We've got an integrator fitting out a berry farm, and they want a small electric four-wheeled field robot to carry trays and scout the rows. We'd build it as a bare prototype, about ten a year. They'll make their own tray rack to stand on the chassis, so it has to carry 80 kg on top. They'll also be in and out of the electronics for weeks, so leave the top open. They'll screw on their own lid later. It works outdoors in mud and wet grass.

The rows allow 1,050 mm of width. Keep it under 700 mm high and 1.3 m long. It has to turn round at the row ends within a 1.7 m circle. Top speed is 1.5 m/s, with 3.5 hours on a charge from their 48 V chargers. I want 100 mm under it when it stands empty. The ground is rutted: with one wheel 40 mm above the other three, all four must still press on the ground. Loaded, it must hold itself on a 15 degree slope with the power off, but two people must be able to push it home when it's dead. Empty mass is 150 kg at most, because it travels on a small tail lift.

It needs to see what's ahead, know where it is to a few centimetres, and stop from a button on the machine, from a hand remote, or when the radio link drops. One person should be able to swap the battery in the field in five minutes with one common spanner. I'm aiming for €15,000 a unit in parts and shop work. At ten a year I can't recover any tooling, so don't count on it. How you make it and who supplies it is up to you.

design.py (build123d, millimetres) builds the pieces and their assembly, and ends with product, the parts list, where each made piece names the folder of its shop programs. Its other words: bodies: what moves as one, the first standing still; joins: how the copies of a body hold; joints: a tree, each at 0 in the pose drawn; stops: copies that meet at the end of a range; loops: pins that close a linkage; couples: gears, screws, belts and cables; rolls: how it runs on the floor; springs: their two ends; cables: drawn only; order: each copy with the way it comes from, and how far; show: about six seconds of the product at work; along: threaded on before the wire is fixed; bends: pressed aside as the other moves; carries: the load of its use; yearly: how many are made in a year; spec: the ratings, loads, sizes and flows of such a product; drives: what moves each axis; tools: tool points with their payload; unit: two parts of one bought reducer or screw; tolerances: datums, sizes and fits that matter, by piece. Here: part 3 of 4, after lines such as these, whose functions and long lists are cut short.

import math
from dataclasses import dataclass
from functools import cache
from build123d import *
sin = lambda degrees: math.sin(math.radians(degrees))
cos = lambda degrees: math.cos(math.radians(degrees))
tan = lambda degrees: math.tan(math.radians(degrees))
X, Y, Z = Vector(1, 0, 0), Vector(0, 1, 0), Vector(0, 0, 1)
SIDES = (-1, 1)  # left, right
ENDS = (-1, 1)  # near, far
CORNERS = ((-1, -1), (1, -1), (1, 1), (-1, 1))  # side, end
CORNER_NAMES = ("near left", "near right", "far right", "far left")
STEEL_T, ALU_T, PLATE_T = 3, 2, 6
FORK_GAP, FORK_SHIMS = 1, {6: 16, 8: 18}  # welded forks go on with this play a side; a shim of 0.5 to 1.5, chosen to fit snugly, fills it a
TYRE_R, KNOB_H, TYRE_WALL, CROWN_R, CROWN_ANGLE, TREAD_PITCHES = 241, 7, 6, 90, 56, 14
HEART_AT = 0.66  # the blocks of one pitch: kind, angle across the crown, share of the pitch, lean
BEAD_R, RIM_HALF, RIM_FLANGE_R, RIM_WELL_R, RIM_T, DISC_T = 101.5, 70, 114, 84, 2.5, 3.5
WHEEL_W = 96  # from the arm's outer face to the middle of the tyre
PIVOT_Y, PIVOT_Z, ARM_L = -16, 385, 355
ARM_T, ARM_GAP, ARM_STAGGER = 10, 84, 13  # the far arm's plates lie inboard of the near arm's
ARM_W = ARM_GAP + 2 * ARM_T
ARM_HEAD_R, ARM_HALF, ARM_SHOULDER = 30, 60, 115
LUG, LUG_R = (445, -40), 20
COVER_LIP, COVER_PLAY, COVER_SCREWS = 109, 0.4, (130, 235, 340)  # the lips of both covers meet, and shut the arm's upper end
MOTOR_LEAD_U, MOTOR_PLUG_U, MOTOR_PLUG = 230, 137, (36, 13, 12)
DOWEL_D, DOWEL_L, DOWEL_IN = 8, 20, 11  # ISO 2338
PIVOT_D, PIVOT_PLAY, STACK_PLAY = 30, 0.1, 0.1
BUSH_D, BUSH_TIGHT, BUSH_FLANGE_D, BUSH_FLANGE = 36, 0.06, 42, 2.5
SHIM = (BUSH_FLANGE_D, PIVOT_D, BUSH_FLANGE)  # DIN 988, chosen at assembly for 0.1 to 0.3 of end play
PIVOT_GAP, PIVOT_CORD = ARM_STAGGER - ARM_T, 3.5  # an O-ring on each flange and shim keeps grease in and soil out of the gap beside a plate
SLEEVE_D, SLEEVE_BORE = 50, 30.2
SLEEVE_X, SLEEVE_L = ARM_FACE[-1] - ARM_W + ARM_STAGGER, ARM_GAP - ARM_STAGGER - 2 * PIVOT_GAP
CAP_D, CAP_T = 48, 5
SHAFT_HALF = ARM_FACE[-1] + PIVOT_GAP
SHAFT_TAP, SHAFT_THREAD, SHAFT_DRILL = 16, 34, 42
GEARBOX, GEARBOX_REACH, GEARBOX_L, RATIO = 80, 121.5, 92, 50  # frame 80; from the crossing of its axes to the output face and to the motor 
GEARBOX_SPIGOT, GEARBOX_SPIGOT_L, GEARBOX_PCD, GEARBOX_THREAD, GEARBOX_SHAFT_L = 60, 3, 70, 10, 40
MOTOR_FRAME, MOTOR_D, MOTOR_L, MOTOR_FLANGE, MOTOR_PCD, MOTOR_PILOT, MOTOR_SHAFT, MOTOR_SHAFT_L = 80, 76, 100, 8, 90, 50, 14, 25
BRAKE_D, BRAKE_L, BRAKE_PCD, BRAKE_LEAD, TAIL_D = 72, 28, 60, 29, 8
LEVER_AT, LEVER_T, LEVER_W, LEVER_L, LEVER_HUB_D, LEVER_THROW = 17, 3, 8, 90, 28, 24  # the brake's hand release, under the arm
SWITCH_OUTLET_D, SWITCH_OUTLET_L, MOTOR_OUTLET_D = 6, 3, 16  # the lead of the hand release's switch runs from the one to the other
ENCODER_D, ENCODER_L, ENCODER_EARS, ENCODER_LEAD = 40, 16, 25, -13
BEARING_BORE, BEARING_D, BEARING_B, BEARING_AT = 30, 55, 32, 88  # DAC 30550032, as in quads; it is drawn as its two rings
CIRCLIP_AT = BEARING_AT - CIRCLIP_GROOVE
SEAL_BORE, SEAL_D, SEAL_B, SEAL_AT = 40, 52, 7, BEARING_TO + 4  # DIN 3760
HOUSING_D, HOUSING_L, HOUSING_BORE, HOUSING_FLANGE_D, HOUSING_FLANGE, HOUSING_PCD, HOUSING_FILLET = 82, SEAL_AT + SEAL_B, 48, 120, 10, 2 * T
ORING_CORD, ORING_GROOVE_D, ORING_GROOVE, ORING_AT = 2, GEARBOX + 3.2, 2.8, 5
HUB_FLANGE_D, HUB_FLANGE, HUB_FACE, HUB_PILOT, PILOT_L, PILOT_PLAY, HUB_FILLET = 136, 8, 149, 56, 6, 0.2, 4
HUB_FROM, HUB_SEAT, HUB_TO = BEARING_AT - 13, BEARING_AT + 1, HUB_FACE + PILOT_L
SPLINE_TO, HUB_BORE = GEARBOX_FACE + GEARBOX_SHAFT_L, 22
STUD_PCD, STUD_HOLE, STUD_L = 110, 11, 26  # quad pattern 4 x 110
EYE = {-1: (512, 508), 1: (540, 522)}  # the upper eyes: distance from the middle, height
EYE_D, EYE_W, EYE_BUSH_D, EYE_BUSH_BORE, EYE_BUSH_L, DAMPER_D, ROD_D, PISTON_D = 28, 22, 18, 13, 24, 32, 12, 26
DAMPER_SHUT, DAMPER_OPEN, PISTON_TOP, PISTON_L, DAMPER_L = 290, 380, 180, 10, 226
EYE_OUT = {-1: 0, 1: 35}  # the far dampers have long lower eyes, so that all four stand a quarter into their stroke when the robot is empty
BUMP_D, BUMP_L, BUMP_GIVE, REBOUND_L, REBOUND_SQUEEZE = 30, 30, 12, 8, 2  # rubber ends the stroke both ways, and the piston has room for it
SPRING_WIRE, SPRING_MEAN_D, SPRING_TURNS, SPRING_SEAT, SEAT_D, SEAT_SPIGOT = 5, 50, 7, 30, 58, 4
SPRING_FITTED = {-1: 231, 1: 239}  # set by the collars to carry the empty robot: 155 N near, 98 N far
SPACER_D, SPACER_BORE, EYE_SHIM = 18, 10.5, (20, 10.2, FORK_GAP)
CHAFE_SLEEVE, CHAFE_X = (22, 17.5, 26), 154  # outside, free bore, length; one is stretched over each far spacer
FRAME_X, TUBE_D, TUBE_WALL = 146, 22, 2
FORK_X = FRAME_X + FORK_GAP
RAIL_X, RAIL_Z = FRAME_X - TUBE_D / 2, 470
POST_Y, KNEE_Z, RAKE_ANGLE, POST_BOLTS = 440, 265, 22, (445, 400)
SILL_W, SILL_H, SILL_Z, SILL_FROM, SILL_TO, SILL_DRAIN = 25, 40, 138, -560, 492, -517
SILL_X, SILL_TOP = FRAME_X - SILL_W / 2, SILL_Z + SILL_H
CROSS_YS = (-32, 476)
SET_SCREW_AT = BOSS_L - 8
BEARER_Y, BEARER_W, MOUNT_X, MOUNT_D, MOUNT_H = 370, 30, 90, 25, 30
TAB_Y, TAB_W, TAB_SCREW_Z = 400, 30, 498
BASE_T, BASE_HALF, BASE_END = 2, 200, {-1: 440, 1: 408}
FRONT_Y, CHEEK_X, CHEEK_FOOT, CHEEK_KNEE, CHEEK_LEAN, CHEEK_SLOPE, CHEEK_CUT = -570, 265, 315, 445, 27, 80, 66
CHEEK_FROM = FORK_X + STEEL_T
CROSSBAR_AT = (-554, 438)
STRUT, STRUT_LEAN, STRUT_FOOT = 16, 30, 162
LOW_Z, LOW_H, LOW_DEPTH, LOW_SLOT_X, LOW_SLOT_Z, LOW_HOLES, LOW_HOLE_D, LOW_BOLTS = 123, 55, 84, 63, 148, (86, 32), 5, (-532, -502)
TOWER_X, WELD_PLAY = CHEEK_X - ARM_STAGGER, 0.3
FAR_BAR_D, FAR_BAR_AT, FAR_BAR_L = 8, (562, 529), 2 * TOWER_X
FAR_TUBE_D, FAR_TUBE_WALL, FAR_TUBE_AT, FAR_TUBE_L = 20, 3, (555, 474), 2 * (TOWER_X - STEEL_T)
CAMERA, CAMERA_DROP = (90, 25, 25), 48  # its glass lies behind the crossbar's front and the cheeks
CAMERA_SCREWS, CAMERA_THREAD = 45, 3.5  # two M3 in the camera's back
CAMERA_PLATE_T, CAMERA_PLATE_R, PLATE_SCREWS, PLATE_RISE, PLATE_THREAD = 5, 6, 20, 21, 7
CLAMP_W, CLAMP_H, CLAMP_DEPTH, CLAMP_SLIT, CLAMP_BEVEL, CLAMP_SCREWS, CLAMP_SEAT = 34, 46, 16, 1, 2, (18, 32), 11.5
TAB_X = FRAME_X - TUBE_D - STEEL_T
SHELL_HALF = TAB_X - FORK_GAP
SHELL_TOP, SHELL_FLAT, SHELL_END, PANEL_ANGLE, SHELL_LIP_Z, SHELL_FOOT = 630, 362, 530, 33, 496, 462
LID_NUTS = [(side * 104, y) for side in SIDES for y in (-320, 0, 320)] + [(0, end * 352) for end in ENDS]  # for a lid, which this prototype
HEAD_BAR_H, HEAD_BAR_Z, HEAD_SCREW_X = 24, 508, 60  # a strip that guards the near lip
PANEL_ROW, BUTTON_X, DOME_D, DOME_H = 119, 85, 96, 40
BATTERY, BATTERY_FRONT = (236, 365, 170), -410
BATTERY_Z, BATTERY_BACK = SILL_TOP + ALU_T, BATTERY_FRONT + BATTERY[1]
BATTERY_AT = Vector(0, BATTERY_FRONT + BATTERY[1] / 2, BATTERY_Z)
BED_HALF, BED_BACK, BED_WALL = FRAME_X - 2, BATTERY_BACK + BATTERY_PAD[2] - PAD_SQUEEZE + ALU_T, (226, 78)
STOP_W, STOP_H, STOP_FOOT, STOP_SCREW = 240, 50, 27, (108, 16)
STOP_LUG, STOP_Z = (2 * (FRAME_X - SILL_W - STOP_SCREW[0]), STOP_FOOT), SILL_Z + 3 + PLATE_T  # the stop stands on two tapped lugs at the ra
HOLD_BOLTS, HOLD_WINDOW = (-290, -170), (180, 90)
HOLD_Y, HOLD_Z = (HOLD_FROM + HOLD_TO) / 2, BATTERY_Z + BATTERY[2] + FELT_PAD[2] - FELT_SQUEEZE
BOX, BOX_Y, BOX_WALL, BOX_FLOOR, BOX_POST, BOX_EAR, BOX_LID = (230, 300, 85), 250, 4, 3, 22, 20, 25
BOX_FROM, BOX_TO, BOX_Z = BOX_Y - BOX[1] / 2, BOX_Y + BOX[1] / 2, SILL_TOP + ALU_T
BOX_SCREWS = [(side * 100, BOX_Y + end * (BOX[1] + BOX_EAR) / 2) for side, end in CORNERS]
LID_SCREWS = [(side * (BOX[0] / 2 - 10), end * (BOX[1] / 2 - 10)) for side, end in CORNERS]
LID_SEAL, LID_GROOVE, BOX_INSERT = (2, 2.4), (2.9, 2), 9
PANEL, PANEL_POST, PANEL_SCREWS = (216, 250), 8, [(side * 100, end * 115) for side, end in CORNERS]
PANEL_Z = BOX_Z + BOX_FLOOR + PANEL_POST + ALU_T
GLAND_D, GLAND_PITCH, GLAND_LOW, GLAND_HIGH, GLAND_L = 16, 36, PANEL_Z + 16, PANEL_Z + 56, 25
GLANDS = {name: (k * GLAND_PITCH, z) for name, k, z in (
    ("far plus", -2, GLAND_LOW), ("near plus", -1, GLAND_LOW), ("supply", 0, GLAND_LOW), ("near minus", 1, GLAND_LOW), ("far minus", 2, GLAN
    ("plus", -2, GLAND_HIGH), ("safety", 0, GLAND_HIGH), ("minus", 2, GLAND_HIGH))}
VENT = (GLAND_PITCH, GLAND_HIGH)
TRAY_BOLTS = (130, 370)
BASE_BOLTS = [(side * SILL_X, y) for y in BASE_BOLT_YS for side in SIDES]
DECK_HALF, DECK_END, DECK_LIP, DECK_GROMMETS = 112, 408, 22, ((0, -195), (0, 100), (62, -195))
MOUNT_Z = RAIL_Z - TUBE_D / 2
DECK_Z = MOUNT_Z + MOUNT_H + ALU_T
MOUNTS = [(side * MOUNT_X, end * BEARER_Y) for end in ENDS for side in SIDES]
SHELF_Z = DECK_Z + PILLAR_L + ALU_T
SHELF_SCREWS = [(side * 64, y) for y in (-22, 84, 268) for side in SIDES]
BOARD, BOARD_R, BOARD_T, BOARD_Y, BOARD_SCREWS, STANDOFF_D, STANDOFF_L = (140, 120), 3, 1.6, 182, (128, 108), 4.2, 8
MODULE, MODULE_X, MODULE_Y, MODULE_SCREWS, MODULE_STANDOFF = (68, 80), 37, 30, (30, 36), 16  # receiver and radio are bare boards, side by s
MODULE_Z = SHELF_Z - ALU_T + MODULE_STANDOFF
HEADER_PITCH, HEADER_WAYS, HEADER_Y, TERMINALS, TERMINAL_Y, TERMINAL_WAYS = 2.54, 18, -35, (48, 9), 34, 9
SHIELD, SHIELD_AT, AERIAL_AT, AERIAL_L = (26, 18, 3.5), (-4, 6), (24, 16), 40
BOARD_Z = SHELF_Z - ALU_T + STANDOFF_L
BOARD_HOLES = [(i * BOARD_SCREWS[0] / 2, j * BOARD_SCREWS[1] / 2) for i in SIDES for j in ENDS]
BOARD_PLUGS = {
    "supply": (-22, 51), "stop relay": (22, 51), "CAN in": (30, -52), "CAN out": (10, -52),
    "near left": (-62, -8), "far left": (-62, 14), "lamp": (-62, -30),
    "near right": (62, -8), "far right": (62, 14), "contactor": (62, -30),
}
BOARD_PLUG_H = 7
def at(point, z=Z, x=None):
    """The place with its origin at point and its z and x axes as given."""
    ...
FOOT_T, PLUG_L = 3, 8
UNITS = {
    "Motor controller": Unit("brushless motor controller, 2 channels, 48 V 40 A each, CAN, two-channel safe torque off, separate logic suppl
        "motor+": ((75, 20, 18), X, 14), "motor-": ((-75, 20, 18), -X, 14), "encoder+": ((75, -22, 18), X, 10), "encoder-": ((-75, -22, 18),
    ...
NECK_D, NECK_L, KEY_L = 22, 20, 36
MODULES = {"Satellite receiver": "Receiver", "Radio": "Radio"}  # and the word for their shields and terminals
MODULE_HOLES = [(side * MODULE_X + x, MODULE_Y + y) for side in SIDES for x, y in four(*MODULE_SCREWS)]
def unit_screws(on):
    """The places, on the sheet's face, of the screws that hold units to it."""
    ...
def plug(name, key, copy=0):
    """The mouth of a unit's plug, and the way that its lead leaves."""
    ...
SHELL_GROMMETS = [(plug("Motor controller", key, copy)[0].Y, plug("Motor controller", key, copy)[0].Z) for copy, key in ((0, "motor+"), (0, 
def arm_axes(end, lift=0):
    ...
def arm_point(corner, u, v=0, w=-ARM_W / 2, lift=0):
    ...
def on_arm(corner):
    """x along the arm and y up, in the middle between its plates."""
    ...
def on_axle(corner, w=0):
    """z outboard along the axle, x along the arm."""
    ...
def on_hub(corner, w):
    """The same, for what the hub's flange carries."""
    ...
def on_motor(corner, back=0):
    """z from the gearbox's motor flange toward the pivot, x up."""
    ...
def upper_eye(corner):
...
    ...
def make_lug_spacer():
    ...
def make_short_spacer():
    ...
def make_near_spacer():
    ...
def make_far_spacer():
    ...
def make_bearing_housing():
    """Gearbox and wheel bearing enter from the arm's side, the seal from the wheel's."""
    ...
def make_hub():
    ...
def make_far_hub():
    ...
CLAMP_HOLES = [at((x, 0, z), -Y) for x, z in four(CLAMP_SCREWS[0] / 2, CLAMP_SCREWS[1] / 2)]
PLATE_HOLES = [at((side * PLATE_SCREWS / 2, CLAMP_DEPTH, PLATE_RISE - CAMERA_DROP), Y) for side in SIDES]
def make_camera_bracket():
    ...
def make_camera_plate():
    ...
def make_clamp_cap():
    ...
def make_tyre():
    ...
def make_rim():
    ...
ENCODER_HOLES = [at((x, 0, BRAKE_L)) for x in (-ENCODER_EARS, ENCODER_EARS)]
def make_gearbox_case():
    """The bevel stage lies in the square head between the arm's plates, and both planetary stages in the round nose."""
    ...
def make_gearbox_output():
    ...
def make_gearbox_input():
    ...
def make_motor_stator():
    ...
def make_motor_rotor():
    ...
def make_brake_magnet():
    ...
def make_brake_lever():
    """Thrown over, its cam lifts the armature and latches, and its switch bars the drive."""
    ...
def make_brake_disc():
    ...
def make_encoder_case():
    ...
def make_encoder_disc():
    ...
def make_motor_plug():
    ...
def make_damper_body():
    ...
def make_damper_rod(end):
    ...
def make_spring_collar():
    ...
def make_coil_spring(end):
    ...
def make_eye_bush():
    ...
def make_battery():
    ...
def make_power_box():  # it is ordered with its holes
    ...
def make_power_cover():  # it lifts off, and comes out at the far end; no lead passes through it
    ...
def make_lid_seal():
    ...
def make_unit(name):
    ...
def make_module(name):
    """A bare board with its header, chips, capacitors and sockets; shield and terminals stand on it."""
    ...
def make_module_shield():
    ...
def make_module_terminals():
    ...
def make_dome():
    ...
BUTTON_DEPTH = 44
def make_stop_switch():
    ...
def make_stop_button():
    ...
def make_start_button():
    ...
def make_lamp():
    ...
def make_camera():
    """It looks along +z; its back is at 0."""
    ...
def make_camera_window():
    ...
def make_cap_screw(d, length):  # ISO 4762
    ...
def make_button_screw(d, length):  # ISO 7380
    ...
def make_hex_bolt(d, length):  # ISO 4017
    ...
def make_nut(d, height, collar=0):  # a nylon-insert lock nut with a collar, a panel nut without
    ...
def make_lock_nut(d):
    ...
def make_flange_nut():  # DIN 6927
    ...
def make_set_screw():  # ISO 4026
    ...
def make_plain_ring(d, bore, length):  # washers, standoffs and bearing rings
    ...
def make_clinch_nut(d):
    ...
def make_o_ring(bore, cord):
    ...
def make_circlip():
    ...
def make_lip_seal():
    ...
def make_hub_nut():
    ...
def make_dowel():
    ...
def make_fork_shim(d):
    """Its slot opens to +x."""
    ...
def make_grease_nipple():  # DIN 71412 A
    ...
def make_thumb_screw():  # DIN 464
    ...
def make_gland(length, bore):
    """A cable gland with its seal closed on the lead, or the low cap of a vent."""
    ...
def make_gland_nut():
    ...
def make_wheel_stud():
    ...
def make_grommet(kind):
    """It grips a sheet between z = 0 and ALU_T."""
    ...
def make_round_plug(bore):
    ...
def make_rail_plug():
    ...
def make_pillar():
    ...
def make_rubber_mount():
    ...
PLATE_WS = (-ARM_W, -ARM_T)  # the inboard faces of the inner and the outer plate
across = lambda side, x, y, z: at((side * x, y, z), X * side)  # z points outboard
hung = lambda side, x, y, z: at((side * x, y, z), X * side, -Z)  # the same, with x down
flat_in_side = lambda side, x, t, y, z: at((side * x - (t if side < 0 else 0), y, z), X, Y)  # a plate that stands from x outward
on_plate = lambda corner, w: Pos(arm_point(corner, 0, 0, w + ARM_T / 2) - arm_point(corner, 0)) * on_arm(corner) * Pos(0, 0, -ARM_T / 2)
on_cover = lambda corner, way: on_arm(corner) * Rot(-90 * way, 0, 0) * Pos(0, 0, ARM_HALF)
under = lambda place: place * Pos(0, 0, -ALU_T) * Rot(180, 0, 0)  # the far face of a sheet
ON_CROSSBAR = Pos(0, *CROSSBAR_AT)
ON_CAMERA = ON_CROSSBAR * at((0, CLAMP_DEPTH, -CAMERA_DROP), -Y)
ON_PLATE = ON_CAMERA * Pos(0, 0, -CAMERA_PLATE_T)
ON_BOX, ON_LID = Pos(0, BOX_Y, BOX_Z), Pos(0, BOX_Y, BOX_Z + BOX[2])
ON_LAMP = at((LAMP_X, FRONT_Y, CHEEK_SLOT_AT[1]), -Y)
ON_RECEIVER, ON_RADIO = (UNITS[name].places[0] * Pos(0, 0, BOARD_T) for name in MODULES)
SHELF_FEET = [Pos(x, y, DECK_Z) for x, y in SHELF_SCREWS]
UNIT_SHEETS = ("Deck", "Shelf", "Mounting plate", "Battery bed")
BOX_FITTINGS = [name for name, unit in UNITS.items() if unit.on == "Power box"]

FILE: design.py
UNIT_SCREWS = [place for sheet in UNIT_SHEETS for place in unit_screws(sheet)]
SHELL_SCREWS = [across(side, SHELL_HALF, end * TAB_Y, TAB_SCREW_Z) for side, end in CORNERS] + [at((side * HEAD_SCREW_X, -SHELL_END, HEAD_BAR_Z), -Y) for side in SIDES]
SHELL_HEADS = [place * Pos(0, 0, STEEL_T + FORK_GAP * (k < len(CORNERS))) for k, place in enumerate(SHELL_SCREWS)]
STOP_BOLTS = [(side * STOP_SCREW[0], BATTERY_FRONT - STOP_SCREW[1]) for side in SIDES]

if __name__ == "__main__":
    top_rail, post, rake, bottom_rail, cross_member, strut = make_top_rail(), make_post(), make_rake(), make_bottom_rail(), make_cross_member(), make_strut()
    pivot_plate, pivot_boss, bearer, shell_tab = make_pivot_plate(), make_pivot_boss(), make_bearer(), make_shell_tab()
    inner_cheek_plate, outer_cheek_plate, inner_far_plate, outer_far_plate = make_inner_cheek_plate(), make_outer_cheek_plate(), make_inner_far_plate(), make_outer_far_plate()
    outer_plate, inner_plate, arm_tie, dowel, upper_cover, lower_cover = make_arm_plate(), make_inner_arm_plate(), make_arm_tie(), make_dowel(), make_arm_cover(), make_lower_arm_cover()
    pivot_bush, pivot_sleeve, pivot_cap, pivot_seal, nipple = make_pivot_bush(), make_pivot_sleeve(), make_pivot_cap(), make_o_ring(BUSH_FLANGE_D, PIVOT_CORD), make_grease_nipple()
    lug_spacer, short_spacer, near_spacer, far_spacer = make_lug_spacer(), make_short_spacer(), make_near_spacer(), make_far_spacer()
    housing, hub, far_hub, hub_nut, hub_cap, housing_seal = make_bearing_housing(), make_hub(), make_far_hub(), make_hub_nut(), make_round_plug(HUB_BORE), make_o_ring(GEARBOX, ORING_CORD)
    tyre, rim, stud, circlip, lip_seal, brake_lever = make_tyre(), make_rim(), make_wheel_stud(), make_circlip(), make_lip_seal(), make_brake_lever()
    gearbox_case, gearbox_input, gearbox_output, stator, rotor = make_gearbox_case(), make_gearbox_input(), make_gearbox_output(), make_motor_stator(), make_motor_rotor()
    brake_magnet, brake_disc, encoder_case, encoder_disc, motor_plug = make_brake_magnet(), make_brake_disc(), make_encoder_case(), make_encoder_disc(), make_motor_plug()
    damper_body, near_rod, far_rod, collar, eye_bush = make_damper_body(), make_damper_rod(-1), make_damper_rod(1), make_spring_collar(), make_eye_bush()
    near_spring, far_spring = make_coil_spring(-1), make_coil_spring(1)
    rubber_mount, set_screw, stop_lug, felt_pad, pillar = make_rubber_mount(), make_set_screw(), make_stop_lug(), make_felt_pad(), make_pillar()
    gland, gland_nut, thumb_screw = make_gland(GLAND_L, 8), make_gland_nut(), make_thumb_screw()
    rail_sleeve, low_sleeve, post_sleeve, rail_plug = make_rail_sleeve(), make_low_sleeve(), make_post_sleeve(), make_rail_plug()
    units = {name: make_module(name) if name in MODULES else make_unit(name) for name in UNITS}
    placed = lambda name: [place * units[name] for place in UNITS[name].places]
    assembly = Compound(children=[
        *[at((s * SILL_X, SILL_FROM, SILL_Z + SILL_H / 2), Y) * bottom_rail for s in SIDES],  # Bottom rail
        *[at((SILL_W - FRAME_X, y, SILL_Z + SILL_H / 2), X) * cross_member for y in CROSS_YS],  # Cross member
        *[at((s * RAIL_X, e * POST_Y, KNEE_Z), (0, e * sin(RAKE_ANGLE), -cos(RAKE_ANGLE)), (0, e * cos(RAKE_ANGLE), sin(RAKE_ANGLE))) * rake for s, e in CORNERS],  # Rake
        *[at((s * RAIL_X, e * POST_Y, RAIL_Z), -Z, Y * e) * post for s, e in CORNERS],  # Post
        *[at((s * RAIL_X, -POST_Y, RAIL_Z), Y, Z) * top_rail for s in SIDES],  # Top rail
        *[flat_in_side(s, FRAME_X, PLATE_T, PIVOT_Y, PIVOT_Z) * pivot_plate for s in SIDES],  # Pivot plate
        *[at((s * (FRAME_X + PLATE_T), PIVOT_Y, PIVOT_Z), X * s, Z) * pivot_boss for s in SIDES],  # Pivot boss
        *[Pos(0, e * BEARER_Y, MOUNT_Z - PLATE_T) * bearer for e in ENDS],  # Bearer
        *[flat_in_side(s, TAB_X, STEEL_T, e * TAB_Y, TAB_SCREW_Z) * shell_tab for s, e in CORNERS],  # Shell tab
        *[Pos(x, y, STOP_Z - PLATE_T) * stop_lug for x, y in STOP_BOLTS],  # Stop lug
        *[Pos(x, y, SILL_Z) * rail_sleeve for x, y in BASE_BOLTS],  # Rail sleeve
        *[across(s, FRAME_X - SILL_W, y, SILL_Z + SILL_H / 2) * low_sleeve for s in SIDES for y in LOW_BOLTS],  # Low sleeve
        *[across(s, FRAME_X - TUBE_D, e * POST_Y, z) * post_sleeve for s, e in CORNERS for z in POST_BOLTS],  # Post sleeve
        *[at((s * SILL_X, SILL_TO if e > 0 else SILL_FROM, SILL_Z + SILL_H / 2), Y * e) * rail_plug for s, e in CORNERS],  # Rail plug
        Pos(0, 0, SILL_Z - BASE_T) * make_base_plate(),  # Base plate-1
        *[at((x, y, SILL_Z - BASE_T), -Z) * make_button_screw(6, 55) for x, y in BASE_BOLTS],  # Base bolt
        *[Pos(x, y, SILL_TOP + ALU_T * (2 * (y in HOLD_BOLTS) + (y in TRAY_BOLTS))) * make_flange_nut() for x, y in BASE_BOLTS],  # Base nut

        Pos(-CHEEK_FROM, FRONT_Y, CHEEK_KNEE) * make_left_cheek(),  # Left cheek-1
        Pos(CHEEK_FROM, FRONT_Y, CHEEK_KNEE) * make_right_cheek(),  # Right cheek-1
        *[flat_in_side(s, FORK_X, STEEL_T, FRONT_Y, CHEEK_KNEE) * inner_cheek_plate for s in SIDES],  # Inner cheek plate
        *[flat_in_side(s, CHEEK_X - STEEL_T, STEEL_T, FRONT_Y, CHEEK_KNEE) * outer_cheek_plate for s in SIDES],  # Outer cheek plate
        at((STEEL_T - CHEEK_X, *CROSSBAR_AT), X) * make_crossbar(),  # Crossbar-1
        *[at((s * CHEEK_FROM, FRONT_Y + STEEL_T + STRUT / 2, STRUT_FOOT), (s * sin(STRUT_LEAN), 0, cos(STRUT_LEAN)), (s * cos(STRUT_LEAN), 0, -sin(STRUT_LEAN))) * strut for s in SIDES],  # Strut
        Pos(0, FRONT_Y, LOW_Z) * make_low_plate(),  # Low plate-1
        Pos(0, FRONT_Y + STEEL_T, LOW_Z + STEEL_T) * make_low_rib(),  # Low rib-1
        *[flat_in_side(s, FORK_X, STEEL_T, *EYE[1]) * inner_far_plate for s in SIDES],  # Inner far plate
        *[flat_in_side(s, TOWER_X - STEEL_T, STEEL_T, *EYE[1]) * outer_far_plate for s in SIDES],  # Outer far plate

        at((-FAR_BAR_L / 2, *FAR_BAR_AT), X) * make_far_bar(),  # Far bar-1
        at((-FAR_TUBE_L / 2, *FAR_TUBE_AT), X, -Z) * make_far_tube(),  # Far tube-1
        *[at((s * (FRAME_X - TUBE_D), e * POST_Y, z), -X * s) * make_hex_bolt(8, 40) for s, e in CORNERS for z in POST_BOLTS],  # Post bolt
        *[across(s, CHEEK_FROM, e * POST_Y, z) * make_lock_nut(8) for s, e in CORNERS for z in POST_BOLTS],  # Post nut
        *[at((s * FRAME_X, e * POST_Y, z), X * s, Y * e) * make_fork_shim(8) for s, e in CORNERS for z in POST_BOLTS],  # Post shim
        *[across(s, CHEEK_FROM, y, SILL_Z + SILL_H / 2) * make_button_screw(6, 40) for s in SIDES for y in LOW_BOLTS],  # Low plate bolt
        *[at((s * (FRAME_X - SILL_W), y, SILL_Z + SILL_H / 2), -X * s) * make_lock_nut(6) for s in SIDES for y in LOW_BOLTS],  # Low plate nut
        *[hung(s, FRAME_X, y, SILL_Z + SILL_H / 2) * make_fork_shim(6) for s in SIDES for y in LOW_BOLTS],  # Low plate shim

        at((0, PIVOT_Y, PIVOT_Z), X) * make_pivot_shaft(),  # Pivot shaft-1
        *[Pos(s * (FRAME_X + PLATE_T + SET_SCREW_AT), PIVOT_Y, PIVOT_Z + (PIVOT_D - PIVOT_PLAY) / 2 + 10) * set_screw for s in SIDES],  # Shaft set screw, thread lock
        *[hung(s, SLEEVE_X, PIVOT_Y, PIVOT_Z) * pivot_sleeve for s in SIDES],  # Pivot sleeve
        *[at((s * (SLEEVE_X + SLEEVE_L / 2), PIVOT_Y, PIVOT_Z - SLEEVE_D / 2), -Z) * nipple for s in SIDES],  # Grease nipple
        *[across(s, x - SHIM[2], PIVOT_Y, PIVOT_Z) * make_plain_ring(*SHIM) for s in SIDES for x in (SLEEVE_X, SHAFT_HALF)],  # Pivot shim
        *[across(s, x - PIVOT_GAP / 2, PIVOT_Y, PIVOT_Z) * pivot_seal for s in SIDES for x in (SLEEVE_X, SHAFT_HALF)],  # Shim O-ring
        *[across(s, SHAFT_HALF, PIVOT_Y, PIVOT_Z) * pivot_cap for s in SIDES],  # Pivot cap
        *[across(s, SHAFT_HALF + CAP_T, PIVOT_Y, PIVOT_Z) * make_hex_bolt(SHAFT_TAP, 35) for s in SIDES],  # Pivot bolt, thread lock
        *[on_plate(c, PLATE_WS[1]) * outer_plate for c in CORNERS],  # Arm plate
        *[on_plate(c, PLATE_WS[0]) * inner_plate for c in CORNERS],  # Inner arm plate
        *[on_arm(c) * Pos(*uv) * arm_tie for c in CORNERS for uv in DOWEL_HOLES],  # Arm tie
        *[at(arm_point(c, *uv) + X * s * (ARM_GAP / 2 - DOWEL_IN), X * s) * dowel for c in CORNERS for uv in DOWEL_HOLES for s in SIDES],  # Tie dowel
        *[at(arm_point(c, *uv, w), X * c[0] * way) * make_cap_screw(8, 25) for c in CORNERS for w, way, n in ((0, 1, 2), (-ARM_W, -1, 4)) for uv in TIE_HOLES[:n]],  # Tie screw, thread lock
        *[at(arm_point(c, 0, 0, w), X * c[0]) * pivot_bush for c in CORNERS for w in PLATE_WS],  # Pivot bush
        *[at(arm_point(c, 0, 0, w - 1.4), X) * pivot_seal for c in CORNERS for w in PLATE_WS],  # Bush O-ring
        *[on_cover(c, 1) * upper_cover for c in CORNERS],  # Arm cover
        *[on_cover(c, -1) * lower_cover for c in CORNERS],  # Lower arm cover
        *[on_cover(c, way) * Pos(u, s * (ARM_W - ARM_T) / 2, ALU_T) * make_button_screw(4, 10) for c in CORNERS for way in (1, -1) for u in COVER_SCREWS for s in SIDES],  # Cover screw, thread lock
        *[on_cover(c, 1) * Pos(MOTOR_LEAD_U, 0) * make_grommet("Arm") for c in CORNERS],  # Arm grommet
        *[on_cover(c, 1) * at((COVER_LIP, y, -ARM_HALF), X) * make_grommet("Lip") for c in CORNERS for y in (BRAKE_LEAD, ENCODER_LEAD)],  # Lip grommet
        *[on_cover(c, 1) * Pos(MOTOR_PLUG_U, 0, ALU_T) * motor_plug for c in CORNERS],  # Motor plug

        *[on_axle(c) * gearbox_case for c in CORNERS],  # Gearbox case
        *[on_axle(c) * gearbox_output for c in CORNERS],  # Gearbox output
        *[on_motor(c) * gearbox_input for c in CORNERS],  # Gearbox input
        *[on_motor(c) * stator for c in CORNERS],  # Motor stator
        *[on_motor(c) * rotor for c in CORNERS],  # Motor rotor
        *[on_motor(c, MOTOR_FLANGE) * Pos(*xy) * make_cap_screw(5, 16) for c in CORNERS for xy in ring_of(MOTOR_PCD)],  # Motor screw, thread lock
        *[on_motor(c, MOTOR_L) * brake_magnet for c in CORNERS],  # Brake magnet
        *[on_motor(c, MOTOR_L) * brake_disc for c in CORNERS],  # Brake disc
        *[on_motor(c, MOTOR_L + LEVER_AT) * Rot(0, 0, -LEVER_THROW / 2) * brake_lever for c in CORNERS],  # Brake lever
        *[on_motor(c, MOTOR_L + BRAKE_L - 4) * Pos(*xy) * make_cap_screw(4, 30) for c in CORNERS for xy in ring_of(BRAKE_PCD)],  # Brake screw, thread lock
        *[on_motor(c, MOTOR_L + BRAKE_L) * encoder_case for c in CORNERS],  # Encoder case
        *[on_motor(c, MOTOR_L + BRAKE_L) * encoder_disc for c in CORNERS],  # Encoder disc
        *[on_motor(c, MOTOR_L + 2) * hole * make_button_screw(3, 6) for c in CORNERS for hole in ENCODER_HOLES],  # Encoder screw, thread lock
        *[on_axle(c, HOUSING_L) * Pos(*xy) * make_cap_screw(6, 70) for c in CORNERS for xy in ring_of(GEARBOX_PCD, start=0)],  # Gearbox screw, thread lock
        *[on_axle(c) * housing for c in CORNERS],  # Bearing housing
        *[at(arm_point(c, *uv, HOUSING_FLANGE), X * c[0]) * make_cap_screw(8, 35) for c in CORNERS for uv in TIE_HOLES[2:]],  # Housing screw, thread lock
        *[at(arm_point(c, *uv, HOUSING_FLANGE), X * c[0]) * make_cap_screw(8, 20) for c in CORNERS for uv in FLANGE_HOLES],  # Flange screw, thread lock
        *[on_axle(c, ORING_AT) * housing_seal for c in CORNERS],  # Housing O-ring
        *[on_axle(c, BEARING_AT) * make_plain_ring(42, BEARING_BORE, BEARING_B) for c in CORNERS],  # Bearing inner ring
        *[on_axle(c, BEARING_AT) * make_plain_ring(BEARING_D, 42.1, BEARING_B) for c in CORNERS],  # Bearing outer ring
        *[on_axle(c, CIRCLIP_AT) * circlip for c in CORNERS],  # Circlip
        *[on_axle(c, SEAL_AT) * lip_seal for c in CORNERS],  # Lip seal
        *[on_axle(c) * hub for c in CORNERS[:2]],  # Hub
        *[on_axle(c) * far_hub for c in CORNERS[2:]],  # Far hub
        *[on_axle(c, BEARING_AT) * Rot(180, 0, 0) * hub_nut for c in CORNERS],  # Hub nut
        *[on_hub(c, HUB_TO) * hub_cap for c in CORNERS],  # Hub cap
        *[on_hub(c, HUB_FACE - HUB_FLANGE) * Pos(*xy) * stud for c in CORNERS for xy in ring_of(STUD_PCD)],  # Wheel stud
        *[on_hub(c, WHEEL_W) * rim for c in CORNERS],  # Rim
        *[at(on_hub(c, WHEEL_W).position, X, -Z) * Rot(0, 0, -HEART_AT * 360 / TREAD_PITCHES) * tyre for c in CORNERS],  # Tyre
        *[on_hub(c, HUB_FACE + DISC_T) * Pos(*xy) * make_lock_nut(10) for c in CORNERS for xy in ring_of(STUD_PCD)],  # Wheel nut

        *[on_damper(c, damper_line(c).length) * damper_body for c in CORNERS],  # Damper body
        *[on_damper(c) * near_rod for c in CORNERS[:2]],  # Damper rod
        *[on_damper(c) * far_rod for c in CORNERS[2:]],  # Far damper rod
        *[on_spring(c, SEAT_SPIGOT) * make_plain_ring(BUMP_D, ROD_D, BUMP_L) for c in CORNERS],  # Bump rubber
        *[on_damper(c, EYE_OUT[c[1]] + PISTON_TOP - PISTON_L - REBOUND_L) * make_plain_ring(PISTON_D - 4, ROD_D, REBOUND_L) for c in CORNERS],  # Rebound rubber
        *[on_spring(c) * near_spring for c in CORNERS[:2]],  # Near coil spring
        *[on_spring(c) * far_spring for c in CORNERS[2:]],  # Far coil spring
        *[on_spring(c, SPRING_FITTED[c[1]]) * collar for c in CORNERS],  # Spring collar
        *[at(point, X) * eye_bush for c in CORNERS for point in (arm_point(c, *LUG), upper_eye(c))],  # Eye bush
        *[at(arm_point(c, *LUG) + X * s * EYE_BUSH_L / 2, X * s) * lug_spacer for c in CORNERS for s in SIDES],  # Lug spacer
        *[at(upper_eye(c) + X * c[0] * EYE_BUSH_L / 2, X * c[0]) * short_spacer for c in CORNERS],  # Short spacer
        *[at(upper_eye(c) - X * c[0] * EYE_BUSH_L / 2, -X * c[0]) * near_spacer for c in CORNERS[:2]],  # Near spacer
        *[at(upper_eye(c) - X * c[0] * EYE_BUSH_L / 2, -X * c[0]) * far_spacer for c in CORNERS[2:]],  # Far spacer
        *[across(s, CHAFE_X, *EYE[1]) * make_plain_ring(*CHAFE_SLEEVE) for s, _ in CORNERS[2:]],  # Chafe sleeve
        *[across(s, CHEEK_FROM, e * EYE[e][0], EYE[e][1]) * make_plain_ring(*EYE_SHIM) for s, e in CORNERS],  # Eye shim
        *[at(arm_point(c, *LUG, 0), X * c[0]) * make_hex_bolt(10, 120) for c in CORNERS],  # Lug bolt
        *[at(arm_point(c, *LUG, -ARM_W), -X * c[0]) * make_lock_nut(10) for c in CORNERS],  # Lug nut
        *[across(s, CHEEK_X, -EYE[-1][0], EYE[-1][1]) * make_hex_bolt(10, 140) for s in SIDES],  # Near eye bolt
        *[at((s * FORK_X, *EYE[1]), -X * s) * make_hex_bolt(10, 120) for s, _ in CORNERS[2:]],  # Far eye bolt
        *[at((s * (FORK_X if e < 0 else TOWER_X), e * EYE[e][0], EYE[e][1]), X * s * e) * make_lock_nut(10) for s, e in CORNERS],  # Eye nut

        Pos(0, BED_BACK, SILL_TOP) * make_battery_bed(),  # Battery bed-1
        at((0, BED_BACK - ALU_T, BATTERY_Z + 14), -Y) * make_battery_pad(),  # Battery pad-1
        *placed("Battery plug"),  # Battery plug
        Pos(BATTERY_AT) * make_battery(),  # Battery-1
        Pos(0, HOLD_Y, BATTERY_Z) * make_battery_holder(),  # Battery holder-1
        *[at((0, y, HOLD_Z), -Z) * felt_pad for y in HOLD_BOLTS],  # Felt pad
        Pos(0, BATTERY_FRONT, STOP_Z) * make_battery_stop(),  # Battery stop-1
        *[Pos(x, y, STOP_Z + STEEL_T) * make_hex_bolt(6, 10) for x, y in STOP_BOLTS],  # Stop bolt
        Pos(0, BOX_Y, SILL_TOP) * make_power_tray(),  # Power tray-1
        ON_BOX * make_power_box(),  # Power box-1
        *[Pos(x, y, BOX_Z + BOX_FLOOR) * make_button_screw(4, 10) for x, y in BOX_SCREWS],  # Box screw, nylon patch
        Pos(0, BOX_Y, PANEL_Z - ALU_T) * make_mounting_plate(),  # Mounting plate-1
        *[Pos(x, y + BOX_Y, PANEL_Z) * make_button_screw(4, 10) for x, y in PANEL_SCREWS],  # Mounting plate screw
        ON_LID * make_power_cover(),  # Power cover-1
        ON_LID * Pos(0, 0, LID_GROOVE[1] - LID_SEAL[1]) * make_lid_seal(),  # Lid seal-1
        *[ON_LID * Pos(x, y, BOX_LID) * thumb_screw for x, y in LID_SCREWS],  # Lid screw
        *[in_box_wall(*xz) * gland for xz in GLANDS.values()],  # Cable gland
        in_box_wall(*VENT) * make_gland(10, 0),  # Box vent-1
        *[in_box_wall(*xz) * at((0, 0, -BOX_WALL), -Z) * gland_nut for xz in (*GLANDS.values(), VENT)],  # Gland nut
        *placed("Main fuse"),  # Main fuse
        *placed("Control fuse"),  # Control fuse
        *placed("Charge fuse"),  # Charge fuse
        *placed("Contactor"),  # Contactor
        *placed("Busbar"),  # Busbar
        *placed("Precharge resistor"),  # Precharge resistor
        *placed("Precharge relay"),  # Precharge relay
        *placed("Brake chopper"),  # Brake chopper
        *placed("Terminal block"),  # Terminal block
        *placed("Isolator"),  # Isolator
        *placed("Charging socket"),  # Charging socket
        *[UNITS[name].places[0] * at((0, 0, -BOX_WALL), -Z) * make_nut(NECK_D, 5) for name in BOX_FITTINGS],  # Fitting nut

        *[Pos(x, y, MOUNT_Z) * rubber_mount for x, y in MOUNTS],  # Deck mount
        Pos(0, 0, DECK_Z) * make_deck(),  # Deck-1
        *[Pos(x, y, DECK_Z) * make_button_screw(6, 10) for x, y in MOUNTS],  # Deck screw, thread lock
        *[Pos(x, y, DECK_Z - ALU_T) * make_grommet("Large") for x, y in DECK_GROMMETS],  # Large grommet
        *[place * pillar for place in SHELF_FEET],  # Shelf pillar
        Pos(0, 0, SHELF_Z - ALU_T) * make_shelf(),  # Shelf-1
        *placed("Motor controller"),  # Motor controller
        *placed("Computer"),  # Computer
        *placed("Safety relay"),  # Safety relay
        *placed("Inertial sensor"),  # Inertial sensor
        *placed("Converter 12 V"),  # Converter 12 V
        *placed("Converter 5 V"),  # Converter 5 V
        *placed("Satellite receiver"),  # Satellite receiver
        ON_RECEIVER * Pos(*SHIELD_AT) * make_module_shield(),  # Receiver shield-1
        ON_RECEIVER * Pos(0, TERMINAL_Y) * make_module_terminals(),  # Receiver terminals-1
        *placed("Radio"),  # Radio
        ON_RADIO * Pos(*SHIELD_AT) * make_module_shield(),  # Radio shield-1
        ON_RADIO * Pos(0, TERMINAL_Y) * make_module_terminals(),  # Radio terminals-1
        *placed("Fuse block"),  # Fuse block
        *[place * make_button_screw(4, 10) for place in [p * Pos(0, 0, FOOT_T) for p in UNIT_SCREWS] + [Pos(x, y, SHELF_Z) for x, y in SHELF_SCREWS]],  # Unit screw, thread lock
        *[under(place) * make_clinch_nut(4) for place in UNIT_SCREWS + SHELF_FEET + [Pos(x, y, SHELL_TOP) for x, y in LID_NUTS] + [Pos(x, y, BOX_Z) for x, y in BOX_SCREWS]],  # Clinch nut M4
        *[Pos(x, y + BOARD_Y, SHELF_Z - ALU_T) * make_plain_ring(STANDOFF_D, 3, STANDOFF_L) for x, y in BOARD_HOLES],  # Standoff
        *[Pos(x, y, SHELF_Z - ALU_T) * make_plain_ring(STANDOFF_D, 3, MODULE_STANDOFF) for x, y in MODULE_HOLES],  # Module standoff
        *[Pos(x, y, MODULE_Z + BOARD_T) * make_button_screw(3, 6) for x, y in MODULE_HOLES],  # Module screw, thread lock
        Pos(0, BOARD_Y, BOARD_Z) * make_interface_board(),  # Interface board-1
        *[Pos(x, y + BOARD_Y, BOARD_Z + BOARD_T) * make_button_screw(3, 6) for x, y in BOARD_HOLES],  # Board screw, thread lock

        Pos(0, 0, SHELL_TOP) * make_shell(),  # Shell-1
        at((0, -SHELL_END, HEAD_BAR_Z), -Y) * make_head_bar(),  # Head bar-1
        *[under(place) * make_clinch_nut(6) for place in SHELL_SCREWS],  # Clinch nut M6
        *[hung(s, SHELL_HALF, e * TAB_Y, TAB_SCREW_Z) * make_fork_shim(6) for s, e in CORNERS],  # Shell shim
        *[place * make_plain_ring(12, 6.4, 1.6) for place in SHELL_HEADS],  # Shell washer
        *[place * Pos(0, 0, 1.6) * make_button_screw(6, 12) for place in SHELL_HEADS],  # Shell screw, thread lock
        *[across(s, SHELL_HALF - ALU_T, y, z) * make_grommet("Shell") for s in SIDES for y, z in SHELL_GROMMETS],  # Shell grommet
        on_panel(0) * make_dome(),  # Antenna dome-1
        on_panel(-BUTTON_X) * make_stop_switch(),  # Stop switch-1
        on_panel(-BUTTON_X) * make_stop_button(),  # Stop button-1
        on_panel(BUTTON_X) * make_start_button(),  # Start button-1
        *[under(on_panel(x)) * make_nut(22, 5) for x in (-BUTTON_X, 0, BUTTON_X)],  # Panel nut
        ON_LAMP * make_lamp(),  # Lamp-1
        ON_LAMP * at((0, 0, -STEEL_T), -Z) * make_plain_ring(24, 13, 2.5),  # Lamp washer-1
        ON_LAMP * at((0, 0, -STEEL_T - 2.5), -Z) * make_nut(12, 6),  # Lamp nut-1

        ON_CROSSBAR * make_camera_bracket(),  # Camera bracket-1
        ON_CROSSBAR * make_clamp_cap(),  # Clamp cap-1
        *[ON_CROSSBAR * hole * Pos(0, 0, CLAMP_SEAT) * make_cap_screw(4, 20) for hole in CLAMP_HOLES],  # Clamp screw, thread lock
        ON_CAMERA * make_camera(),  # Depth camera-1
        ON_CAMERA * Pos(0, 0, CAMERA[2] - 2) * make_camera_window(),  # Camera window-1
        ON_PLATE * make_camera_plate(),  # Camera plate-1
        *[ON_PLATE * at((s * CAMERA_SCREWS / 2, 0, 0), -Z) * make_cap_screw(3, 8) for s in SIDES],  # Camera screw, thread lock
        *[ON_CROSSBAR * hole * Pos(0, 0, CAMERA_PLATE_T) * make_cap_screw(3, 10) for hole in PLATE_HOLES],  # Plate screw, thread lock
    ])


# ---- Cables
# A lead of several cores is drawn as one; crimp lugs, small plugs and cable ties are left out
RED, BLACK, BLUE, BEIGE, GREY, LIME = "#d8322a plastic", "black rubber", "#3f68b8 plastic", "#cfc5ad plastic", "grey plastic", "#b5c23a plastic"


def lead(d, finish, *corners, arm=None, on_arm_count=0, radius=None):
    """A cable along straight runs with rounded corners; the first on_arm_count corners move with the arm."""
    points = [Vector(p) for p in corners]
    runs = [b - a for a, b in zip(points, points[1:])]
    ways = [run.normalized() for run in runs]
    body = lambda k: arm if k < on_arm_count else "frame"
    need = [0] + [tan(a.get_angle(b) / 2) for a, b in zip(ways, ways[1:])] + [0]
    through = [(body(0), points[0], ways[0])]
    for k in range(1, len(runs)):
        bend = min(radius or 12 * d, runs[k - 1].length / (need[k - 1] + need[k]), runs[k].length / (need[k] + need[k + 1]))
        through += [(body(k), points[k] - ways[k - 1] * bend * need[k], ways[k - 1]), (body(k), points[k] + ways[k] * bend * need[k], ways[k])]
    through.append((body(len(runs)), points[-1], ways[-1]))
    apart = lambda a, b: (a[1] - b[1]).length > 1.5 * d
    kept = [through[0], *[a for a, b in zip(through[1:], through[2:]) if apart(a, b) and apart(a, through[0])], through[-1]]
    return {"d": d, "finish": finish, "through": [[name, list(point), list(way)] for name, point, way in kept]}


def loom(d, finishes, corners, spreads, **more):
    """Four wires side by side along the same corners; at each corner they lie its spread apart."""
    points = [Vector(p) for p in corners]
    runs = [(b - a).normalized() for a, b in zip(points, points[1:])]
    ways = [(a + b).normalized() for a, b in zip(runs[:1] + runs, runs + runs[-1:])]
    asides = [Z.cross(way).normalized() for way in ways]
    wire = lambda i, j: [p + (aside * i + way.cross(aside) * j) * spread / 2 for p, way, aside, spread in zip(points, ways, asides, spreads)]
    return [lead(d, finish, *wire(i, j), **more) for finish, (i, j) in zip(finishes, CORNERS)]


def leave(end, length):
    return [end[0], end[0] + end[1] * length]


def enter(end, length):
    return leave(end, length)[::-1]


def rise(end, z):
    return leave(end, z - end[0].Z)


def drop(end, z):
    return rise(end, z)[::-1]


def arch(d, finish, a, b, z):
    return lead(d, finish, *rise(a, z), *drop(b, z))


def board_plug(name):
    x, y = BOARD_PLUGS[name]
    return Vector(x, y + BOARD_Y, BOARD_Z + BOARD_T + BOARD_PLUG_H), Z


def through_gland(name, outside, inside):
    """The corners before and behind a gland of the power box, at these y."""
    x, z = GLANDS[name]
    return [(x, outside, z), (x, inside, z)]


def panel_lead(x, depth):
    place = on_panel(x, -depth)
    return place.position, -place.z_axis.direction


def corner_leads(corner, name):
    """Motor, encoder and brake of one wheel."""
    side, end = corner
    arm, near = f"{name} arm", end < 0
    spot = lambda u, v, y=0: (on_cover(corner, 1) * Pos(u, y, v - ARM_HALF)).position
    port = lambda kind: plug("Motor controller", kind + "+-"[side * end > 0], not near)
    top = ARM_HALF + ALU_T + MOTOR_PLUG[2] / 2
    brake_u, encoder_u = ARM_L - GEARBOX_L - MOTOR_L - BRAKE_L - 5, ARM_L - GEARBOX_L - MOTOR_L - BRAKE_L - ENCODER_L - 3
    sheath = lead(8, BLACK, spot(MOTOR_LEAD_U, MOTOR_D / 2 + PLUG_L), spot(MOTOR_LEAD_U, top + 24), spot(MOTOR_LEAD_U - 40, top + 24), spot(MOTOR_LEAD_U - 58, top),
                  spot(MOTOR_PLUG_U + MOTOR_PLUG[0] / 2, top), arm=arm, on_arm_count=5, radius=26)
    way_in = [spot(MOTOR_PLUG_U - MOTOR_PLUG[0] / 2, top), spot(75, top), (side * 215, PIVOT_Y + end * 90, 490), *enter(port("motor"), 95)]
    phases_and_hall = loom(3.5, (RED, RED, RED, LIME), way_in, (3.6, 3.6, 9, 3.6, 3.6), arm=arm, on_arm_count=2)
    gland_y, gland_z = SHELL_GROMMETS[3]  # both brake leads of a side and the far encoder's share it
    signal = ([(side * 262, PIVOT_Y - 50, 455), (side * 222, -200, 482), *enter(port("encoder"), 100)] if near else
              [(side * 280, PIVOT_Y + 24, 450), (side * 225, 110, 525), (side * 172, gland_y + 2.4, gland_z), (side * 98, gland_y + 2.4, gland_z), (side * 103, gland_y + 2.4, 545), *enter(port("encoder"), 20)])
    encoder = lead(5, BLACK if near else BLUE, spot(encoder_u, 0, ENCODER_LEAD), spot(52, 0, ENCODER_LEAD), *signal, arm=arm, on_arm_count=2, radius=None if near else 18)
    socket_at, lane, high = board_plug(name), 153 - 3 * end, gland_z - 2.1 * end
    brake = lead(4, BEIGE if side < 0 else BLACK, spot(brake_u, 0, BRAKE_LEAD), spot(60, 0, BRAKE_LEAD), (side * 205, PIVOT_Y + end * 30, 470), (side * lane, 110, high - 14),
                 (side * lane, gland_y - 2, high), (side * (88 - 4 * end), gland_y - 2, high), *drop(socket_at, high), arm=arm, on_arm_count=2, radius=28)
    return [sheath, *phases_and_hall, encoder, brake]


def release_lead(corner, name):
    """The two cores of the hand release's switch run under the cover to the motor's outlet, and on in its sheath."""
    spot = lambda back, up: (on_motor(corner, back) * Pos(up, 0)).position
    switch, outlet = MOTOR_L + LEVER_AT, ARM_L - GEARBOX_L - MOTOR_LEAD_U + MOTOR_OUTLET_D / 2
    high, low = ARM_HALF - 8, (MOTOR_D + PLUG_L) / 2
    return lead(3, BLACK, spot(switch, BRAKE_D / 2 + SWITCH_OUTLET_L), spot(switch, high), spot(outlet + 42, high), spot(outlet + 16, low), spot(outlet, low),
                arm=f"{name} arm", on_arm_count=5, radius=12)


def controller_feed(copy, bar, finish):
    """From a busbar out through its gland, under the deck and up through its grommet."""
    pole = ("plus", "minus")[bar]
    port, start = plug("Motor controller", pole, copy)[0], plug("Busbar", ("right", "left")[copy != bar], bar)[0]
    lane, x, y, high = start.X, port.X, DECK_GROMMETS[copy][1], 424 + 10 * bar
    under_deck = [(lane, 46, 340), (x, y, 430)] if copy else [(lane, 46, high), (x, -100, high), (x, y, high)]
    return lead(8, finish, start, (lane, 46, start.Z), *under_deck, (x, y, port.Z), port, radius=24.5)


CAMERA_PORT = (ON_CAMERA * Pos(-CAMERA[0] / 2 - 10, 0, CAMERA[2] / 2)).position, -X
LAMP_PORT = (ON_LAMP * Pos(0, 0, -18)).position, Y
LANE = 102  # of the leads beside the units on the deck
CABLES = [
    *[cable for corner, name in zip(CORNERS, CORNER_NAMES) for cable in corner_leads(corner, name)],
    # 48 V
    lead(8, RED, *leave(plug("Battery plug", "plus"), 16), *through_gland("plus", 58, 220), plug("Main fuse", "line")[0], radius=26),
    lead(8, BLACK, *leave(plug("Battery plug", "minus"), 16), *through_gland("minus", 58, 155), plug("Busbar", "main", 1)[0], radius=26),
    lead(8, RED, *leave(plug("Main fuse", "load"), 14), *enter(plug("Isolator", "line"), 14)),
    lead(8, RED, *leave(plug("Isolator", "load"), 26), (-44, 324, 274), *drop(plug("Contactor", "line"), 274)),
    arch(8, RED, plug("Contactor", "load"), plug("Busbar", "main", 0), 274),
    *[controller_feed(copy, bar, finish) for copy in (0, 1) for bar, finish in enumerate((RED, BLACK))],
    arch(5, RED, plug("Busbar", "chopper", 0), plug("Brake chopper", "plus"), 256),
    arch(5, BLACK, plug("Busbar", "chopper", 1), plug("Brake chopper", "minus"), 256),
    lead(5, RED, *leave(plug("Charging socket", "plus"), 26), *enter(plug("Charge fuse", "load"), 16)),
    lead(5, RED, *leave(plug("Charge fuse", "line"), 36), *enter(plug("Main fuse", "load"), 18)),
    lead(5, BLACK, *leave(plug("Charging socket", "minus"), 24), (77, 320, 264), *drop(plug("Busbar", "main", 1), 264), radius=20),
    lead(5, RED, *leave(plug("Isolator", "load"), 18), *enter(plug("Control fuse", "line"), 18)),
    lead(3, RED, *leave(plug("Control fuse", "load"), 12), (4, 336, 250), *drop(plug("Precharge relay", "line"), 250)),
    arch(3, RED, plug("Precharge relay", "load"), plug("Precharge resistor", "b"), 246),
    arch(3, RED, plug("Precharge resistor", "a"), plug("Contactor", "load"), 270),
    lead(3, RED, *leave(plug("Control fuse", "load"), 40), (-46, 300, 240), (-46, 200, 240), *drop(plug("Terminal block", "plus"), 240), radius=14),
    arch(3, BLACK, plug("Busbar", "control", 1), plug("Terminal block", "minus"), 240),

    lead(8, BLACK, plug("Terminal block", "supply")[0], (0, 26, GLAND_LOW), (0, 26, 370), (-90, 26, 440), (-90, 300, 440), (-54, 390, 440), (-54, DECK_END + 22, 440),
         (-54, DECK_END + 22, 556), *drop(plug("Converter 12 V", "feed"), 556), radius=27),
    arch(4, BLACK, plug("Converter 12 V", "through"), plug("Converter 5 V", "feed"), 546),
    # 12 V and 5 V
    arch(7, RED, plug("Converter 12 V", "out"), plug("Fuse block", "feed"), 607),
    arch(5, RED, plug("Fuse block", "board"), board_plug("supply"), 600),
    lead(5, RED, *rise(plug("Fuse block", "computer"), 601), (-86, 86, 601), (-90, 0, 548), (-LANE, -40, 530), *enter(plug("Computer", "supply"), LANE - 83)),
    lead(4, BLACK, *rise(plug("Fuse block", "relay"), 608), (-LANE, 92, 608), (-LANE, 20, 590), (-LANE, -280, 590), *drop(plug("Safety relay", "supply"), 590)),
    arch(3, RED, plug("Converter 5 V", "receiver"), plug("Satellite receiver", "supply"), 614),
    arch(3, RED, plug("Converter 5 V", "radio"), plug("Radio", "supply"), 616),
    # stop circuit
    lead(5, GREY, *leave(panel_lead(-BUTTON_X, BUTTON_DEPTH), 24), *enter(plug("Safety relay", "stop"), 23)),
    lead(4, GREY, *leave(panel_lead(BUTTON_X, BUTTON_DEPTH), 24), *enter(plug("Safety relay", "start"), 23)),
    *[lead(3, RED, *rise(plug("Safety relay", key), 580 + up), (30, -150, 580 + up), (LANE - 12, -40, 604 + up), (LANE - 12, 200, 604 + up),
           *drop((board_plug("stop relay")[0] + X * x, Z), 604 + up)) for key, x, up in (("rail", -2, 0), ("safe", 2, 6))],
    lead(5, GREY, *rise(plug("Safety relay", "near"), 566), (24, -212, 566), *enter(plug("Motor controller", "torque off", 0), 20)),
    lead(5, GREY, *rise(plug("Safety relay", "far"), 566), (-112, -260, 560), (-112, -20, 560), (-104, 60, DECK_Z + 18), (-24, 60, DECK_Z + 18), plug("Motor controller", "torque off", 1)[0], radius=25),
    lead(4, BLACK, *rise(plug("Safety relay", "coil"), 594), (LANE + 10, -290, 584), (LANE + 10, 170, 592), *drop(board_plug("contactor"), 592), radius=25),
    lead(8, GREY, *rise(plug("Safety relay", "switchgear"), 570), (*DECK_GROMMETS[2], 570), (*DECK_GROMMETS[2], 412), (14, 46, 412), (0, 46, GLAND_HIGH),
         *drop(plug("Terminal block", "safety"), GLAND_HIGH), radius=27),
    *[lead(3, GREY, *rise(plug("Terminal block", key), 244), (x, 198, 244), *enter(plug("Contactor", key), 14)) for key, x in (("coil", -20), ("mirror", 3))],
    lead(4, GREY, *rise(plug("Terminal block", "relay"), 248), (26, 250, 248), *drop(plug("Precharge relay", "coil"), 248)),
    arch(3, BLACK, plug("Safety relay", "remote"), plug("Radio", "stop"), 603),
    # signals
    lead(4, BLUE, *leave(plug("Computer", "CAN"), 24), (LANE + 5, -60, 560), (LANE + 5, 130, 594), *drop(board_plug("CAN in"), 594)),
    lead(4, BLUE, *rise(board_plug("CAN out"), 601), (LANE - 20, 110, 601), (LANE - 20, 110, DECK_Z + 18), *enter(plug("Motor controller", "CAN-", 1), 27)),
    lead(4, BLUE, *leave(plug("Motor controller", "CAN+", 1), 27), (-LANE - 10, 110, DECK_Z + 12), (-LANE - 10, -205, DECK_Z + 12), *enter(plug("Motor controller", "CAN-", 0), 27)),
    lead(3, BLACK, *leave(panel_lead(0, 20), 20), (0, -400, 580), (-20, -100, 604), *drop(plug("Satellite receiver", "antenna"), 604)),
    lead(3, BEIGE, *rise(plug("Satellite receiver", "USB"), 602), (-96, -20, 602), (-96, -112, 575), *enter(plug("Computer", "receiver"), 13)),
    lead(3, BLACK, *rise(plug("Radio", "USB"), 597), (96, -20, 594), (96, -112, 575), *enter(plug("Computer", "radio"), 13)),
    lead(3, BLACK, *leave(plug("Inertial sensor", "USB"), 70), *enter(plug("Computer", "IMU"), 15)),
    # The camera's spare cord is tied up behind the crossbar, 13 above the battery's way out
    lead(6, BLACK, *leave(CAMERA_PORT, 36), (-82, -520, 420), (-62, -520, 470), (-14, -520, 482), (14, -520, 440), (42, -520, 490), (86, -520, 484), (80, -520, 400), (40, -516, 366),
         (-70, -490, 366), (-LANE, -452, 420), (-LANE, -450, 495), (-LANE - 3, -410, 545), (-LANE - 6, -240, 545), (-LANE - 6, -190, DECK_Z + 30), *enter(plug("Computer", "camera"), 25)),
    lead(3, BLACK, *leave(LAMP_PORT, 16), (-165, -500, 365), (-112, -500, 365), (-112, -470, 470), (-112, -420, 575), (-112, 100, 600), *drop(board_plug("lamp"), 600)),
    *[release_lead(corner, name) for corner, name in zip(CORNERS, CORNER_NAMES)],
]

# ---- Names of copies, joins and the order of assembly
named = lambda piece, *numbers: [f"{piece}-{n}" for n in numbers]
every = lambda piece, count, first=1: named(piece, *range(first, first + count))
of = lambda piece, k, each=1: every(piece, each, k * each + 1)  # the copies at corner or side k
side_of = lambda k: SIDES.index(CORNERS[k][0]) + 1
put = lambda copies, way=None, travel=0, **more: {"put": copies, **({"from": list(way), "travel": travel} if way else {}), **more}
group = lambda name, *steps: {"group": name, "steps": list(steps)}


def sheet_copies(sheet):
    """The units on a sheet, and the numbers of their screws and clinch nuts."""
    before = sum(len(unit_screws(s)) for s in UNIT_SHEETS[:UNIT_SHEETS.index(sheet)])
    units = [copy for name, unit in UNITS.items() if unit.on == sheet for copy in every(name, len(unit.places))]
    return units, range(before + 1, before + len(unit_screws(sheet)) + 1)


def fit_units(sheet, up):
    units, numbers = sheet_copies(sheet)
    return [put(named("Clinch nut M4", *numbers), -up, 30), put(units, up, 140), put(named(SCREW["Unit"], *numbers), up, 30)]


FOOT_NUMBERS = range(len(UNIT_SCREWS) + 1, len(UNIT_SCREWS) + len(SHELF_FEET) + 1)
LID_NUMBERS = range(FOOT_NUMBERS.stop, FOOT_NUMBERS.stop + len(LID_NUTS))
BOX_NUMBERS = range(LID_NUMBERS.stop, LID_NUMBERS.stop + len(BOX_SCREWS))
SPRINGS = every("Near coil spring", 2) + every("Far coil spring", 2)
RODS = every("Damper rod", 2) + every("Far damper rod", 2)
HUBS = every("Hub", 2) + every("Far hub", 2)
LONG_SPACERS = every("Near spacer", 2) + every("Far spacer", 2)
ARM_PLATES = ("Inner arm plate", "Arm plate")
PANEL_OUT = on_panel(0).z_axis.direction
SCREW = {"Pivot": "Pivot bolt, thread lock", "Box": "Box screw, nylon patch", **{kind: f"{kind} screw, thread lock" for kind in (
    "Cover", "Motor", "Brake", "Encoder", "Gearbox", "Housing", "Flange", "Tie", "Shaft set", "Deck", "Unit", "Board", "Module", "Shell", "Clamp", "Camera", "Plate")}}


def arm_steps(k):
    corner, name = CORNERS[k], CORNER_NAMES[k]
    (along, up), out, one = arm_axes(corner[1]), X * corner[0], lambda piece: of(piece, k)
    bushes, seals, tie_screws = of("Pivot bush", k, 2), of("Bush O-ring", k, 2), of(SCREW["Tie"], k, 6)
    return [
        group(f"{name} hub", put([HUBS[k]]), put(of("Wheel stud", k, 4), -out, 50), put(one("Hub cap"), out, 30)),
        group(f"{name} bearing unit", put(one("Bearing housing")), put(one("Bearing inner ring") + one("Bearing outer ring"), -out, 140), put(one("Circlip"), -out, 110),
              put(one("Lip seal"), out, 30), put([f"@{name} hub"], out, 80), put(one("Hub nut"), -out, 110), put(one("Housing O-ring"), -out, 20)),
        group(f"{name} gear motor", put(one("Gearbox case") + one("Gearbox input") + one("Gearbox output")),
              put(one("Motor stator") + one("Motor rotor"), -along, 60), put(of(SCREW["Motor"], k, 4), -along, 120),
              put(one("Brake magnet") + one("Brake disc") + one("Brake lever"), -along, 60), put(of(SCREW["Brake"], k, 4), -along, 50),
              put(one("Encoder case") + one("Encoder disc"), -along, 30), put(of(SCREW["Encoder"], k, 2), -along, 30)),
        *[group(f"{name} plate {n + 1}", put(one(plate)), put([bushes[n]], -out, 30), put([seals[n]], -out, 20)) for n, plate in enumerate(ARM_PLATES)],
        *[group(f"{name} tie {n + 1}", put(of("Arm tie", 2 * k + n)), *[put([pin], X * s, 30) for pin, s in zip(of("Tie dowel", 2 * k + n, 2), SIDES)]) for n in (0, 1)],
        group(f"{name} cover", put(one("Arm cover")), put(one("Arm grommet"), up, 20), put(one("Motor plug"), up, 20), put(of("Lip grommet", k, 2), -up, 20)),
        group(f"{name} arm", put([f"@{name} plate 2"]), *[put([f"@{name} tie {n}"], -out, 30) for n in (1, 2)], put(tie_screws[:2], out, 40),
              put([f"@{name} bearing unit"], out, 30), put(of(SCREW["Housing"], k, 2) + of(SCREW["Flange"], k, 2), out, 220),
              put([f"@{name} gear motor"], -out, 230), put(of(SCREW["Gearbox"], k, 4), out, 120),
              put([f"@{name} plate 1"], -out, 30), put(tie_screws[2:], -out, 40),
              put([f"@{name} cover"], up, 80), put(of(SCREW["Cover"], 2 * k, 6), up, 30), put(one("Lower arm cover"), -up, 100), put(of(SCREW["Cover"], 2 * k + 1, 6), -up, 30)),
    ]


def side_steps(s):
    """Both arms of a side are interleaved on the bench, and slide onto the shaft together."""
    near, far = (k for k in range(4) if CORNERS[k][0] == SIDES[s])
    out, name = X * SIDES[s], ("left arms", "right arms")[s]
    shims, seals = of("Pivot shim", s, 2), of("Shim O-ring", s, 2)
    return [group(name, put([f"@{CORNER_NAMES[near]} arm"]), put([f"@{CORNER_NAMES[far]} arm"], Y, 150), put(shims[:1], Z, 120),
                  {"put": seals[:1], "path": [list(out * 10), [0, 0, 120]]}, put(of("Pivot sleeve", s), Z, 120), put(of("Grease nipple", s), -Z, 40)),
            put([f"@{name}"], out, 200), put(shims[1:], out, 30), put(seals[1:], out, 30), put(of("Pivot cap", s), out, 30), put(of(SCREW["Pivot"], s), out, 60)]


def damper_steps(k):
    """The damper takes its four spacers on the bench, and goes in as one."""
    side, end = CORNERS[k]
    name, one = f"{CORNER_NAMES[k]} strut", lambda piece: of(piece, k)
    return [group(name, put(one("Damper body") + [RODS[k], SPRINGS[k]] + one("Spring collar") + one("Bump rubber") + one("Rebound rubber") + of("Eye bush", k, 2)),
                  *[put([copy], X * s, 30) for copy, s in zip(of("Lug spacer", k, 2), SIDES)], put(one("Short spacer"), X * side, 30), put([LONG_SPACERS[k]], -X * side, 30),
                  *([put(of("Chafe sleeve", k - 2), -X * side, 40)] if end > 0 else [])),
            put([f"@{name}"], Y * end, 200), put(one("Lug bolt"), X * side, 140), {"put": one("Lug nut"), "path": [[-side * 16.5, 0, 0], [0, end * 250, 0]]}]


def both_sides(piece, each, travel, sign=1):
    return [put(of(piece, s, each), X * SIDES[s] * sign, travel) for s in (0, 1)]
